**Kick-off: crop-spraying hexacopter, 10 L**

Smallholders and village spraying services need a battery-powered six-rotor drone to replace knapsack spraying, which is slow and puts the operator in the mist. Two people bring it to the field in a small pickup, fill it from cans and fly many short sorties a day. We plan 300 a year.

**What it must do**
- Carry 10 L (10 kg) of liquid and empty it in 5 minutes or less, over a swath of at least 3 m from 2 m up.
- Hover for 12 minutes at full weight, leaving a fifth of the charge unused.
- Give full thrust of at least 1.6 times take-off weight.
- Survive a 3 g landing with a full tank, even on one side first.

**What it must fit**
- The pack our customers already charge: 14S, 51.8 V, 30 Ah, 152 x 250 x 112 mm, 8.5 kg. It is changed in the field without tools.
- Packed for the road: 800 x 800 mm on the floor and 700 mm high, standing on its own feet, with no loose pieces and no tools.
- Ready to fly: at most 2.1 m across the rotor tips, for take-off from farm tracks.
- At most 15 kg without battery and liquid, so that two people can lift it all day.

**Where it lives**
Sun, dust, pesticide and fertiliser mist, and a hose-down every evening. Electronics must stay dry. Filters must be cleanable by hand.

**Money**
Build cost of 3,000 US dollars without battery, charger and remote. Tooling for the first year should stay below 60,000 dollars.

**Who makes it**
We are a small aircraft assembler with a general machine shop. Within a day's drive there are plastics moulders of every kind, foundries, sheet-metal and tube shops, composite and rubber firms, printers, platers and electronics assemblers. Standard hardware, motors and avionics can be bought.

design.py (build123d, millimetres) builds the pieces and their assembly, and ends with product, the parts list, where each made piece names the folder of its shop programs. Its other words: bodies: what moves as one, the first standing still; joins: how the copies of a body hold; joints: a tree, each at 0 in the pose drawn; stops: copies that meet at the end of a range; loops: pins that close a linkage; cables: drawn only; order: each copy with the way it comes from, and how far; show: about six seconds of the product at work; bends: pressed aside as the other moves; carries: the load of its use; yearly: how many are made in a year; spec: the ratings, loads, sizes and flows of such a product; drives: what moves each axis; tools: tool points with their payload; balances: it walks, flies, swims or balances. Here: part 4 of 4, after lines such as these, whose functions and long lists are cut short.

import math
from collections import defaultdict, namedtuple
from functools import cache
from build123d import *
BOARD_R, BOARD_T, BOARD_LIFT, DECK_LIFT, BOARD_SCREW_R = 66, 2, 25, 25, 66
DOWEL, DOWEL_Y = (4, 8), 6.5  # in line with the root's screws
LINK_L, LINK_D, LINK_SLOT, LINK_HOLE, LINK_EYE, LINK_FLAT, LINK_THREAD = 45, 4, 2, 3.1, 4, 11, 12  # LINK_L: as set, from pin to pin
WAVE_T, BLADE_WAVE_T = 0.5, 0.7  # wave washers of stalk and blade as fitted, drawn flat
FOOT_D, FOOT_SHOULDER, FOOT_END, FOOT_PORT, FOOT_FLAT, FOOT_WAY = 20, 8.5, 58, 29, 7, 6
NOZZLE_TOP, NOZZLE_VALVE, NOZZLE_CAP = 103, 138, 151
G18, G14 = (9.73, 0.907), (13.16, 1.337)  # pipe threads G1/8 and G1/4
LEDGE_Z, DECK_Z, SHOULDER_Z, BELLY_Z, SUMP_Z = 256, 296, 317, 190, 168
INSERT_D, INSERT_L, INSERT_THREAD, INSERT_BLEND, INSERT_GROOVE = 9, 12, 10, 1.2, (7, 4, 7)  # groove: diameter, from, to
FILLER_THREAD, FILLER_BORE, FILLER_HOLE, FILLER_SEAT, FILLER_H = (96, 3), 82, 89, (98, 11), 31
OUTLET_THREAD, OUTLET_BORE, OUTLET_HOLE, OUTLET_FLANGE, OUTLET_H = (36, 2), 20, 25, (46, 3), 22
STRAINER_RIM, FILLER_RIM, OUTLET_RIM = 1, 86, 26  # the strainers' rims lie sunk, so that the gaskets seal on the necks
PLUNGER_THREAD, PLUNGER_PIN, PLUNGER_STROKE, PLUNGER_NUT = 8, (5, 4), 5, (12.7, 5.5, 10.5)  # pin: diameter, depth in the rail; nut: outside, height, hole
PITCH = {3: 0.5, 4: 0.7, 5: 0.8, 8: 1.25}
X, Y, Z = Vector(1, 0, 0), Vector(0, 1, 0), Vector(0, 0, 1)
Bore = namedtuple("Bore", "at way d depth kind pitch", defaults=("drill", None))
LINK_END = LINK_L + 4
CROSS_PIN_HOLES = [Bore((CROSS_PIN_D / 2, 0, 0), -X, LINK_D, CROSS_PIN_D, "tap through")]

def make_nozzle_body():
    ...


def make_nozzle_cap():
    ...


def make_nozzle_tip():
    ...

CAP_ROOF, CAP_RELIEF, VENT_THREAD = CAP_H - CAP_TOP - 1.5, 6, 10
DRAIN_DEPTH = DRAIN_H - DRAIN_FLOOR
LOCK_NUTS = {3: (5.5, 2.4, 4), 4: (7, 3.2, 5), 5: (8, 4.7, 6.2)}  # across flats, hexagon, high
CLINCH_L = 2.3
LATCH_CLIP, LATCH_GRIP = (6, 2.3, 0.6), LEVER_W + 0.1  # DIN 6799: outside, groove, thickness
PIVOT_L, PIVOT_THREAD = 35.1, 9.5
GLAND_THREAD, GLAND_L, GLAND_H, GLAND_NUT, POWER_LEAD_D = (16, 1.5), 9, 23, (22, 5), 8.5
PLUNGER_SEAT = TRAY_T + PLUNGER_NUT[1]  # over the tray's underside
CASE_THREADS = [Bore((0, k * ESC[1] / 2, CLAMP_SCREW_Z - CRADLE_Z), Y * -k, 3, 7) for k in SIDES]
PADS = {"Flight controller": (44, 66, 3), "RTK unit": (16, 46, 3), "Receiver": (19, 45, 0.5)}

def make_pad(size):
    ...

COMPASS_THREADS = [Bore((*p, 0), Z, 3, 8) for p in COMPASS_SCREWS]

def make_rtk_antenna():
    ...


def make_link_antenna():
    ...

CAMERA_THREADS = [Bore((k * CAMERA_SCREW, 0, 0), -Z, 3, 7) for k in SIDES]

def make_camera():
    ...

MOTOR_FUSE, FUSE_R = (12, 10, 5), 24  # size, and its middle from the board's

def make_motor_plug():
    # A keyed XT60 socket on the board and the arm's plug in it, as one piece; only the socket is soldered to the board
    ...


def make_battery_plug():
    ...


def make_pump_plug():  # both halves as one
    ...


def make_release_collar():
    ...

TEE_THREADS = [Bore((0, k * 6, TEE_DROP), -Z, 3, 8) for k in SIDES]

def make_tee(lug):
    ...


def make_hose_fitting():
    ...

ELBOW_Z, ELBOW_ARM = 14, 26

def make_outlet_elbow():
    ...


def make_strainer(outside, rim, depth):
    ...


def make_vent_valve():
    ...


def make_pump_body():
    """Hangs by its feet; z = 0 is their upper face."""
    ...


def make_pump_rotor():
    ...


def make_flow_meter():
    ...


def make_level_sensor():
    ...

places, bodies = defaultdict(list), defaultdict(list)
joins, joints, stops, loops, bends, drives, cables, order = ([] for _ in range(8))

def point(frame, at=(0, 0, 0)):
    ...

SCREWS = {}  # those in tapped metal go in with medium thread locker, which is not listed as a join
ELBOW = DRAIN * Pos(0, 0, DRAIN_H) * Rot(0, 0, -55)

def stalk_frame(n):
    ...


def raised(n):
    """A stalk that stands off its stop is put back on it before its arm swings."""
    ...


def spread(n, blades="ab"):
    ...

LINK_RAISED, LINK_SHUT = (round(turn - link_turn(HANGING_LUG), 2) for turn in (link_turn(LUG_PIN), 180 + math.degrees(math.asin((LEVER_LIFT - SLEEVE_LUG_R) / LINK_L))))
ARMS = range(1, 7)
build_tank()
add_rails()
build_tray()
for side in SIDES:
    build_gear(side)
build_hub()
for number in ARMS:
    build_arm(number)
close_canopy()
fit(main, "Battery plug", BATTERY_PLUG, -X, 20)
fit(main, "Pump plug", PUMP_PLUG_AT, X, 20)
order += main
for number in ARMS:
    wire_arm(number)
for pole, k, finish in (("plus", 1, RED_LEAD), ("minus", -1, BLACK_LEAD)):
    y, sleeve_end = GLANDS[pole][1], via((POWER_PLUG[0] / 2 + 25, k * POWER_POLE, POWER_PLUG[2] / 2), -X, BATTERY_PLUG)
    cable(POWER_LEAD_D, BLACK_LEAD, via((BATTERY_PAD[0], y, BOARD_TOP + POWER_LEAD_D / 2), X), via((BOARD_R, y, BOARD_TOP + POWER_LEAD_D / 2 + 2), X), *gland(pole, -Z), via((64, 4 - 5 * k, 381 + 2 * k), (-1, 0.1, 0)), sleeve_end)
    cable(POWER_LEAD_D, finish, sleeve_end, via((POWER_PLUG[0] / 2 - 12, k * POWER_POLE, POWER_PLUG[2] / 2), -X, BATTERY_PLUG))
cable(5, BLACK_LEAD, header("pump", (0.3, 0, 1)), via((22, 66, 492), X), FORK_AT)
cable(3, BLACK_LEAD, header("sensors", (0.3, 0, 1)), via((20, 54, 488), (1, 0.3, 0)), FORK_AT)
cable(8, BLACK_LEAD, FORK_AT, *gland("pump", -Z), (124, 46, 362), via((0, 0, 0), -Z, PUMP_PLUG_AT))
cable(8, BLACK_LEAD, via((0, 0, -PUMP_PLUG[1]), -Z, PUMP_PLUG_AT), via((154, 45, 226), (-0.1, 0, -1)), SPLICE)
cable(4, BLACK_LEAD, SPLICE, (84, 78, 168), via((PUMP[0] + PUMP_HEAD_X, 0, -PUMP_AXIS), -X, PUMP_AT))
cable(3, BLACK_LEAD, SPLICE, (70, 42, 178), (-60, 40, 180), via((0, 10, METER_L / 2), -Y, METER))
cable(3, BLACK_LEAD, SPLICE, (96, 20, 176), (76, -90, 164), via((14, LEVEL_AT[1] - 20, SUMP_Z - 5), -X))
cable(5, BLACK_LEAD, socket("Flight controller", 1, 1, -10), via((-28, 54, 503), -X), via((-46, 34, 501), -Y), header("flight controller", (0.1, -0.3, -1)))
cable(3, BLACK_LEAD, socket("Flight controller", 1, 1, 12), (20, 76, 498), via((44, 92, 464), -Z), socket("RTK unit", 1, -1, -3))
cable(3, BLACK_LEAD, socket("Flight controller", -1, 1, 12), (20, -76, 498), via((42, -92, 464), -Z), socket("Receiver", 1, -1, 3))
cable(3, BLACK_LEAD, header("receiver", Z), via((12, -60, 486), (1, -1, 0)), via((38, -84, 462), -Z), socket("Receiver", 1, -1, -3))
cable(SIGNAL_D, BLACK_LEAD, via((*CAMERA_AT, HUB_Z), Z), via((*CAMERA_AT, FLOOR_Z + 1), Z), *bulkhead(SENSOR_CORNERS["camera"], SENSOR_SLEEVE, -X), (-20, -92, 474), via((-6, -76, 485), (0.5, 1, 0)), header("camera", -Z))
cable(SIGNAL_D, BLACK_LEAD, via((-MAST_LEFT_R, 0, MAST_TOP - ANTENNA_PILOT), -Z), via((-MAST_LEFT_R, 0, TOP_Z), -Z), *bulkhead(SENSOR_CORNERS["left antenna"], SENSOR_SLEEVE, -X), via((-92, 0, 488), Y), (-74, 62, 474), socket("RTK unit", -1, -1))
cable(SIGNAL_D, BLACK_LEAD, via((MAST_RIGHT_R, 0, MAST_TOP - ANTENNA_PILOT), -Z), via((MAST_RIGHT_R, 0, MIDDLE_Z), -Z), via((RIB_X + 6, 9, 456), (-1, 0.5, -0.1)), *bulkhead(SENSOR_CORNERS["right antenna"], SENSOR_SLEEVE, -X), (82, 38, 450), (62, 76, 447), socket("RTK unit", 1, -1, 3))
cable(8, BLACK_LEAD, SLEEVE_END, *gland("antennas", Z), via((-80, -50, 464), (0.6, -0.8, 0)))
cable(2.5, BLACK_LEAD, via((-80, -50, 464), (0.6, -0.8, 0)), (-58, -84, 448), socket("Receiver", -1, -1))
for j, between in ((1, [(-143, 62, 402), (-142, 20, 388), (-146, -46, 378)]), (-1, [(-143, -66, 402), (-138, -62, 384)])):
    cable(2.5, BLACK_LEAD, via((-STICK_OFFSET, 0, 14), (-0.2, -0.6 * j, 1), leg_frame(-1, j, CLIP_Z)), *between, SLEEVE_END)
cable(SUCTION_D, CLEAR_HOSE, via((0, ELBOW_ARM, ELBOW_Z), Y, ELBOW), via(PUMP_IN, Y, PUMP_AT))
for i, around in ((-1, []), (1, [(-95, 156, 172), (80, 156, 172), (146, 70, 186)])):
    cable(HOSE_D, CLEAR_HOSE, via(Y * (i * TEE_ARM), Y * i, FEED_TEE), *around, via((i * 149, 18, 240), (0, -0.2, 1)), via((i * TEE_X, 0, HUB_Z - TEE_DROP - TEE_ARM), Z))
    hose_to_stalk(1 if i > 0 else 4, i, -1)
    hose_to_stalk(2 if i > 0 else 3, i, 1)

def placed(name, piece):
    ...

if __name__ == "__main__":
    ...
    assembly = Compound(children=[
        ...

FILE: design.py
        *placed("Receiver pad", make_pad(PADS["Receiver"])),  # Receiver pad
        *placed("RTK antenna", make_rtk_antenna()),  # RTK antenna
        *placed("Link antenna", make_link_antenna()),  # Link antenna
        *placed("Camera", make_camera()),  # Camera
        *placed("Motor plug", make_motor_plug()),  # Motor plug
        *placed("Motor fuse", make_pad(MOTOR_FUSE)),  # Motor fuse
        *placed("Battery plug", make_battery_plug()),  # Battery plug
        *placed("Pump plug", make_pump_plug()),  # Pump plug
        *placed("Pump", make_pump_body()),  # Pump
        *placed("Pump rotor", make_pump_rotor()),  # Pump rotor
        *placed("Pump collar", make_release_collar()),  # Pump collar
        *placed("Flow meter", make_flow_meter()),  # Flow meter
        *placed("Level sensor", make_level_sensor()),  # Level sensor
        *placed("Hub tee", make_tee(True)),  # Hub tee
        *placed("Hub tee collar", make_release_collar()),  # Hub tee collar
        *placed("Feed tee", make_tee(False)),  # Feed tee
        *placed("Feed tee collar", make_release_collar()),  # Feed tee collar
        *placed("Hose fitting", make_hose_fitting()),  # Hose fitting
        *placed("Outlet elbow", make_outlet_elbow()),  # Outlet elbow
        *placed("Outlet filter", make_strainer(OUTLET_BORE - 1, OUTLET_RIM, 32)),  # Outlet filter
        *placed("Filler strainer", make_strainer(FILLER_BORE - 2, FILLER_RIM, 50)),  # Filler strainer
        *placed("Vent valve", make_vent_valve()),  # Vent valve
        *placed("Nozzle body", make_nozzle_body()),  # Nozzle body
        *placed("Nozzle cap", make_nozzle_cap()),  # Nozzle cap
        *placed("Nozzle tip", make_nozzle_tip()),  # Nozzle tip
    ])


# ---------------------------------------------------------------- bill of materials
ALUMINIUM, HARD_ALUMINIUM, STAINLESS, HARD_STAINLESS, LAMINATE, EPDM = "aluminium 6061-T6", "aluminium 7075-T6", "stainless steel 304", "stainless steel 420", "phenolic laminate", "rubber EPDM"
ANODISED, BLACK, CARBON = "black anodised", "#151516 plastic", "#1d1e20 plastic"


def threads(*bores, male=False):
    return {"threads": [{"male": male, "d": b.d, "pitch": b.pitch or PITCH[b.d], "from": list(Vector(b.at)), "to": list(Vector(b.at) + Vector(b.way) * b.depth)} for b in bores]}


def thread(size, at, way, length, male=False):
    return threads(Bore(at, way, size[0], length, pitch=size[1]), male=male)


def made(material, finish, *names, **more):
    return {name: {"folder": name.lower().replace(" ", "_"), "material": material, "finish": finish, **more} for name in names}


def bought(name, sold_as, material, finish, grams, **more):
    return {name: {"bought": sold_as, "material": material, "finish": finish, "grams": grams, **more}}


MOTOR_KIT = "frameless brushless outrunner motor kit 62 x 15, 24 slots 28 poles, 150 rpm/V, 60 V 2400 W"
PUMP_UNIT = "diaphragm pump with brushless motor 60 V 60 W, 5 L/min, 0.35 MPa, driver and check valves"
NOZZLE = "spray nozzle with anti-drip valve, twist cap and 80-015 flat fan tip"
BALL_BEARING, HUB_TEE, PLAIN_TEE = "ball bearing 6900-2RS 10 x 22 x 6", "push-in tee 8 mm with mounting lug", "push-in tee 8 mm"
ANTENNA_UNIT, STRAP = "helical RTK antenna with a compass in its base, a pilot and two M3 holes", "battery strap 25 x 600 with cam buckle, 1.5 kN"
GLAND = "cable gland M16 x 1.5 with long thread, cable 4.5 to 10 mm, nylon, IP68"
PLUNGER = "spring-loaded index plunger M8 with knob, hardened pin 5 mm, stroke 5 mm, 5 to 15 N"
BLUE = "#1565d8 plastic"

pieces = {
    **made(HARD_ALUMINIUM, ANODISED, "Bottom plate", "Propeller hub"),
    **made(ALUMINIUM, ANODISED, "Middle plate", "Top plate"),
    **made(LAMINATE, CARBON, "Avionics deck"),
    **made(ALUMINIUM, ANODISED, "Hub wall", "Screw strip", "Propeller plate", "Corner rib", "Hub post", "Hinge root", "Hinge sleeve", "Leg socket", "Tank bracket", "Motor base", "Motor bell",
           "Stalk foot", "Stalk pipe", "Controller clamp", "Motor mount"),
    **made(ALUMINIUM, "black paint", "Skid spigot", "Skid"),
    **made(HARD_ALUMINIUM, "dark grey anodised", "Latch lever"),
    **made("aluminium 5052-H32", "#e4e6e4 paint", "Battery tray"),
    **made(STAINLESS, "stainless steel", "Motor shaft"),
    **made(HARD_STAINLESS, "stainless steel", "Latch link", **thread((LINK_D, PITCH[LINK_D]), (LINK_END, 0, 0), -X, LINK_THREAD, male=True)),
    **made(HARD_STAINLESS, "stainless steel", "Cross pin", **threads(*CROSS_PIN_HOLES)),
    **made("acetal (POM)", BLACK, "Short mast", "Tall mast"),
    **made("acetal (POM)", "#eef0ee plastic", "Tray rail"),
    **made("ASA", "#2a2a2c plastic", "Canopy"),
    **made("foam", "black rubber", "Canopy seal"),  # closed-cell
    **made(EPDM, "black rubber", "Filler gasket", "Outlet gasket", "Bulkhead"),  # 40 Shore A
    **made("HDPE", "#eef0ee plastic", "Tank"),
    **made("HDPE", "#eef0ee plastic", "Filler neck", **thread(FILLER_THREAD, (0, 0, FILLER_H), -Z, FILLER_H - FILLER_SEAT[1] - 5, male=True)),
    **made("HDPE", "#eef0ee plastic", "Outlet neck", **thread(OUTLET_THREAD, (0, 0, OUTLET_H), -Z, OUTLET_H - OUTLET_FLANGE[1] - 4, male=True)),
    **made("HDPE", BLACK, "Filler cap", **thread(FILLER_THREAD, (0, 0, 0), Z, CAP_ROOF - CAP_RELIEF)),
    **made("HDPE", BLACK, "Outlet cap", **thread(OUTLET_THREAD, (0, 0, 0), Z, DRAIN_DEPTH - 1.5)),
    **made("PA12", BLACK, "Cap band", "Antenna clip", "Light clamp"),
    **made("PA12", "#2c2c2e plastic", "Cap tether", flexible=True),
    **made("PA6-GF30", BLACK, "Anticlockwise blade", "Clockwise blade"),
    **made("FR4", "black plastic", "Distribution board"),
    **{name: {"bought": size, "finish": "stainless steel"} for name, size in SCREWS.items()},
    **{f"Lock nut M{m}": {"bought": f"ISO10511 M{m}", "finish": "stainless steel"} for m in LOCK_NUTS},
    "Wave washer M4": {"bought": "DIN137 M4", "finish": "stainless steel"},
    **bought("Wave washer M14", f"preload wave spring washer 14.4 x 22, three waves of 0.3 strip, 1.3 free, 60 N at {BLADE_WAVE_T}", "stainless spring steel 301", "stainless steel", 0.5, flexible=True),
    **bought("Bearing spring", "wave spring washer for bearing 608, 21.6 x 17.8 x 0.3, 30 N", "spring steel", "steel", 0.3, flexible=True),  # 2.06 free
    "Washer M5": {"bought": "ISO7089 M5", "finish": "stainless steel"},
    "Dowel": {"bought": f"ISO2338 {DOWEL[0]}x{DOWEL[1]}", "finish": "stainless steel"},
    "Latch clip": {"bought": f"DIN6799 {LATCH_CLIP[1]}", "finish": "stainless steel"},
    **bought("Latch pin", "hardened clevis pin 3 x 18 with a groove for an E-clip", "stainless steel 420", "stainless steel", 1.2),
    **bought("Lever strap", "hook-and-loop strap 10 x 400 with eye", "PA6", "red plastic", 2, flexible=True),
    **bought("Clinch nut", "flush self-clinching nut M3", STAINLESS, "stainless steel", 0.2, **threads(Bore((0, 0, 0), Z, 3, CLINCH_L))),
    **bought("Bolt spacer", "round spacer M3 x 25, bore 3.2, outside 6, nylon", "PA6", BLACK, 0.6),
    **bought("Pivot bolt", "shoulder screw 6 x 35 M5", STAINLESS, "stainless steel", 12, **threads(Bore((0, 0, -1), -Z, 5, PIVOT_THREAD - 1), male=True)),
    **bought("Pivot bush", "flanged plain bush 6 x 8 x 6", "sintered bronze", "bronze", 1.3),
    **bought("Circlip", "stainless circlip DIN 471 10 x 1", "stainless steel 420", "stainless steel", 0.3, flexible=True),
    **bought("Blade washer", "acetal washer 14.2 x 23 x 1", "acetal (POM)", "#d8d8d4 plastic", 0.3),
    **bought("Stalk washer", "nylon washer 4.3 x 10 x 1", "PA6", BLACK, 0.1),
    **bought("Board standoff", "hexagon standoff M3 x 25, female-female", ALUMINIUM, "aluminium", 1.4, **threads(Bore((0, 0, 0), Z, 3, 10), Bore((0, 0, BOARD_LIFT), -Z, 3, 10))),
    **bought("Deck standoff", "hexagon standoff M3 x 25, male-female", ALUMINIUM, "aluminium", 1.7,
             threads=threads(Bore((0, 0, DECK_LIFT), -Z, 3, 10))["threads"] + threads(Bore((0, 0, 0), -Z, 3, 6), male=True)["threads"]),
    **bought("Tank insert", "blind knurled and grooved mould-in insert M5 x 12 for rotational moulding", STAINLESS, "stainless steel", 4.3, **threads(Bore((0, 0, 0), -Z, 5, INSERT_THREAD))),
    **bought("Tray pad", "self-adhesive closed-cell foam strip 25 x 4", "foam", "#d4d6d4 plastic", 3),
    **bought("Plunger nut", "knurled self-clinching nut M8 for 1.5 mm sheet", STAINLESS, "stainless steel", 3.5, **threads(Bore((0, 0, 0), -Z, PLUNGER_THREAD, PLUNGER_SEAT - 0.1))),
    **bought("Plunger body", PLUNGER, STAINLESS, "stainless steel", 7, **threads(Bore((0, 0, 0), -Z, PLUNGER_THREAD, PLUNGER_SEAT - 1), male=True)),
    **bought("Plunger pin", PLUNGER, HARD_STAINLESS, "stainless steel", 7),
    **bought("Battery strap", STRAP, "PA6", "#d4d6d4 plastic", 14, flexible=True),
    **bought("Strap buckle", STRAP, "acetal (POM)", "#d4d6d4 plastic", 11),
    **bought("Cable gland", GLAND, "PA6", BLACK, 6.5, **thread(GLAND_THREAD, (0, 0, 0), -Z, GLAND_L, male=True)),
    **bought("Bay vent", "pressure-equalising membrane vent M16 x 1.5 with sealing ring, IP68", "PA6", BLACK, 3, **thread(GLAND_THREAD, (0, 0, 0), -Z, GLAND_L, male=True)),
    **bought("Blanking plug", "blanking plug 3 mm for cable seals", "PA6", BLACK, 0.1),
    **bought("Gland nut", "locknut M16 x 1.5, nylon", "PA6", BLACK, 1.3, **thread(GLAND_THREAD, (0, 0, 0), Z, GLAND_NUT[1])),
    **bought("Loom bush", "flanged cable bush 18 x 20 x 24", "PA6", BLACK, 1.9),
    **bought("Sleeve bush", "flanged cable bush 18 x 20 x 5", "PA6", BLACK, 0.6),
    **bought("Arm grommet", "cable grommet for a 14 mm hole", EPDM, "black rubber", 0.5),
    **bought("Cable tie", "cable tie 3.6 x 150", "PA6", BLACK, 0.7, flexible=True),
    # The carbon tubes come cut and drilled from their maker
    **bought("Arm tube", "twill carbon tube 30 x 27, cut to 400 and drilled", "carbon fibre", CARBON, 83),
    **bought("Leg", "twill carbon tube 20 x 17, cut to 413 and drilled", "carbon fibre", CARBON, 56),
    **bought("Bearing outer ring", BALL_BEARING, "bearing steel 100Cr6", "steel", 6),
    **bought("Bearing inner ring", BALL_BEARING, "bearing steel 100Cr6", "steel", 3.5),
    **bought("Stator stack", MOTOR_KIT, "electrical steel M270-35A", "steel", 135),
    **bought("Stator winding", MOTOR_KIT, "copper", "copper", 85),
    **bought("Magnet ring", MOTOR_KIT, "mild steel S235", "black paint", 92),
    **bought("Speed controller", "potted field-oriented speed controller 100 V 80 A with current limit, current report and sealed sockets", ALUMINIUM, ANODISED, 80, **threads(*CASE_THREADS)),
    **bought("Status light", "sealed status light 12 V 2 W with a three-way socket", "PC", BLACK, 45, **threads(*CASE_THREADS)),
    **bought("Flight controller", "flight controller 5 V 3 W with two supply inputs, current-limited outputs, gyros, accelerometers and barometer", ALUMINIUM, "#3a3c40 paint", 90),
    **bought("RTK unit", "dual-antenna RTK receiver 5 V 1 W", ALUMINIUM, ANODISED, 25),
    **bought("Receiver", "radio and video link receiver 12 V 4 W", ALUMINIUM, ANODISED, 20),
    **{k: v for unit in ("Flight controller", "RTK unit") for k, v in bought(unit + " pad", "self-adhesive damping pad 3 mm for the " + unit.lower(), "foam", "#3c3c3c plastic", 1).items()},
    **bought("Receiver pad", "thermal pad 0.5 mm, 1.5 W/mK, self-adhesive on both faces", "acrylic", "#d8d8d4 plastic", 0.8),
    **bought("RTK antenna", ANTENNA_UNIT, "PC", BLACK, 12),
    **bought("Compass", ANTENNA_UNIT, "PC", BLACK, 12, **threads(*COMPASS_THREADS)),
    **bought("Link antenna", "2.4 GHz stick antenna", "ABS", BLACK, 12),
    **bought("Camera", "sealed live-view camera 12 V 2 W", ALUMINIUM, ANODISED, 25, **threads(*CAMERA_THREADS)),
    **bought("Motor plug", "XT60 board socket with plug, 60 A", "PA6", "#e8c21a plastic", 8),
    **bought("Motor fuse", "surface-mount power fuse 60 A 75 V DC", "PA6", BLACK, 1.5),
    **bought("Battery plug", "anti-spark battery plug with 10 mm contacts, 160 A steady, 300 A peak", "PA6", BLACK, 60),
    **bought("Pump plug", "sealed inline plug and socket, 7 poles, 10 A", "PA6", BLACK, 22),
    **bought("Pump", PUMP_UNIT, "PA6-GF30", BLACK, 300),
    **bought("Pump rotor", PUMP_UNIT, "stainless steel 420", "steel", 88),
    **bought("Pump collar", PUMP_UNIT, "acetal (POM)", BLUE, 0.5),
    **bought("Flow meter", "turbine flow meter 5 V with 8 mm stems", "acetal (POM)", "#0f7a52 plastic", 25),
    **bought("Level sensor", "capacitive liquid level sensor 5 V", "ABS", BLACK, 10),
    **bought("Hub tee", HUB_TEE, "PBT-GF30", BLACK, 12, **threads(*TEE_THREADS)),
    **bought("Hub tee collar", HUB_TEE, "acetal (POM)", BLUE, 0.5),
    **bought("Feed tee", PLAIN_TEE, "PBT-GF30", BLACK, 10),
    **bought("Feed tee collar", PLAIN_TEE, "acetal (POM)", BLUE, 0.5),
    **bought("Hose fitting", "push-in fitting G1/8 for 8 mm hose, with sealing ring", "PBT-GF30", BLACK, 5, **thread(G18, (0, 0, 0), -Z, 6, male=True)),
    **bought("Outlet elbow", "swivel push-in elbow G1/4 for 12 mm hose, with sealing ring", "PBT-GF30", BLACK, 16, **thread(G14, (0, 0, 0), -Z, 8, male=True)),
    **bought("Outlet filter", "50 mesh cup filter 19 mm", "PP", "#2f5fb0 plastic", 3),
    **bought("Filler strainer", "basket strainer 80 mm", "PP", "#eef0ee plastic", 14),
    **bought("Vent valve", "tank vent valve M5 x 10, with sealing ring", "acetal (POM)", BLACK, 2, **thread((5, PITCH[5]), (0, 0, 0), -Z, VENT_THREAD, male=True)),
    **bought("Nozzle body", NOZZLE, "PA6-GF30", BLACK, 24),
    **bought("Nozzle cap", NOZZLE, "PA6", "#e6b800 plastic", 5),
    **bought("Nozzle tip", NOZZLE, "acetal (POM)", "#0f9a62 plastic", 1),
}


def for_all(setting):
    return {name: value for n in ARMS for name, value in setting(n).items()}


LIQUID_KG, BATTERY_KG = 10, 8.5
product = {
    "name": "Agricultural spraying hexacopter",
    "yearly": 300,
    "pieces": pieces,
    "bodies": dict(bodies),
    "joins": joins,
    "joints": joints,
    "stops": stops,
    "loops": loops,
    "bends": bends,
    "drives": drives,
    "cables": cables,
    "order": order,
    "balances": True,
    "tools": [{"on": "Tank-1", "at": [0, 0, LEDGE_Z], "payload_kg": LIQUID_KG}],
    "carries": [{"on": ["Tank-1"], "newtons": round(9.81 * LIQUID_KG)}, {"on": ["Battery tray-1"], "newtons": round(9.81 * BATTERY_KG)}],
    "show": [{"move": for_all(raised), "seconds": 0.4},
             {"move": for_all(lambda n: {f"link {n}": LINK_RAISED}), "seconds": 1.6},
             {"move": for_all(lambda n: {f"link {n}": LINK_SHUT}), "seconds": 0.5},
             {"move": for_all(spread), "seconds": 1.1},
             {"move": {**for_all(lambda n: {f"rotor {n}": 1080 if n % 2 else -1080}), "pump": 1440}, "seconds": 2.4, "steady": True}],
    "spec": {"grams": 12600,
             "volts": 51.8,
             "flows": [{"of": "water", "bar": 0, "in": [0, 0, LEDGE_Z], "out": point(ELBOW, (0, ELBOW_ARM - 2, ELBOW_Z)), "bore": 6},
                       {"of": "water", "bar": 3.5, "in": point(stalk_frame(1), (-FOOT_FLAT - 16, 0, -FOOT_PORT)), "out": point(stalk_frame(1), (0, 0, -NOZZLE_CAP - 19)), "bore": 1}]},
}
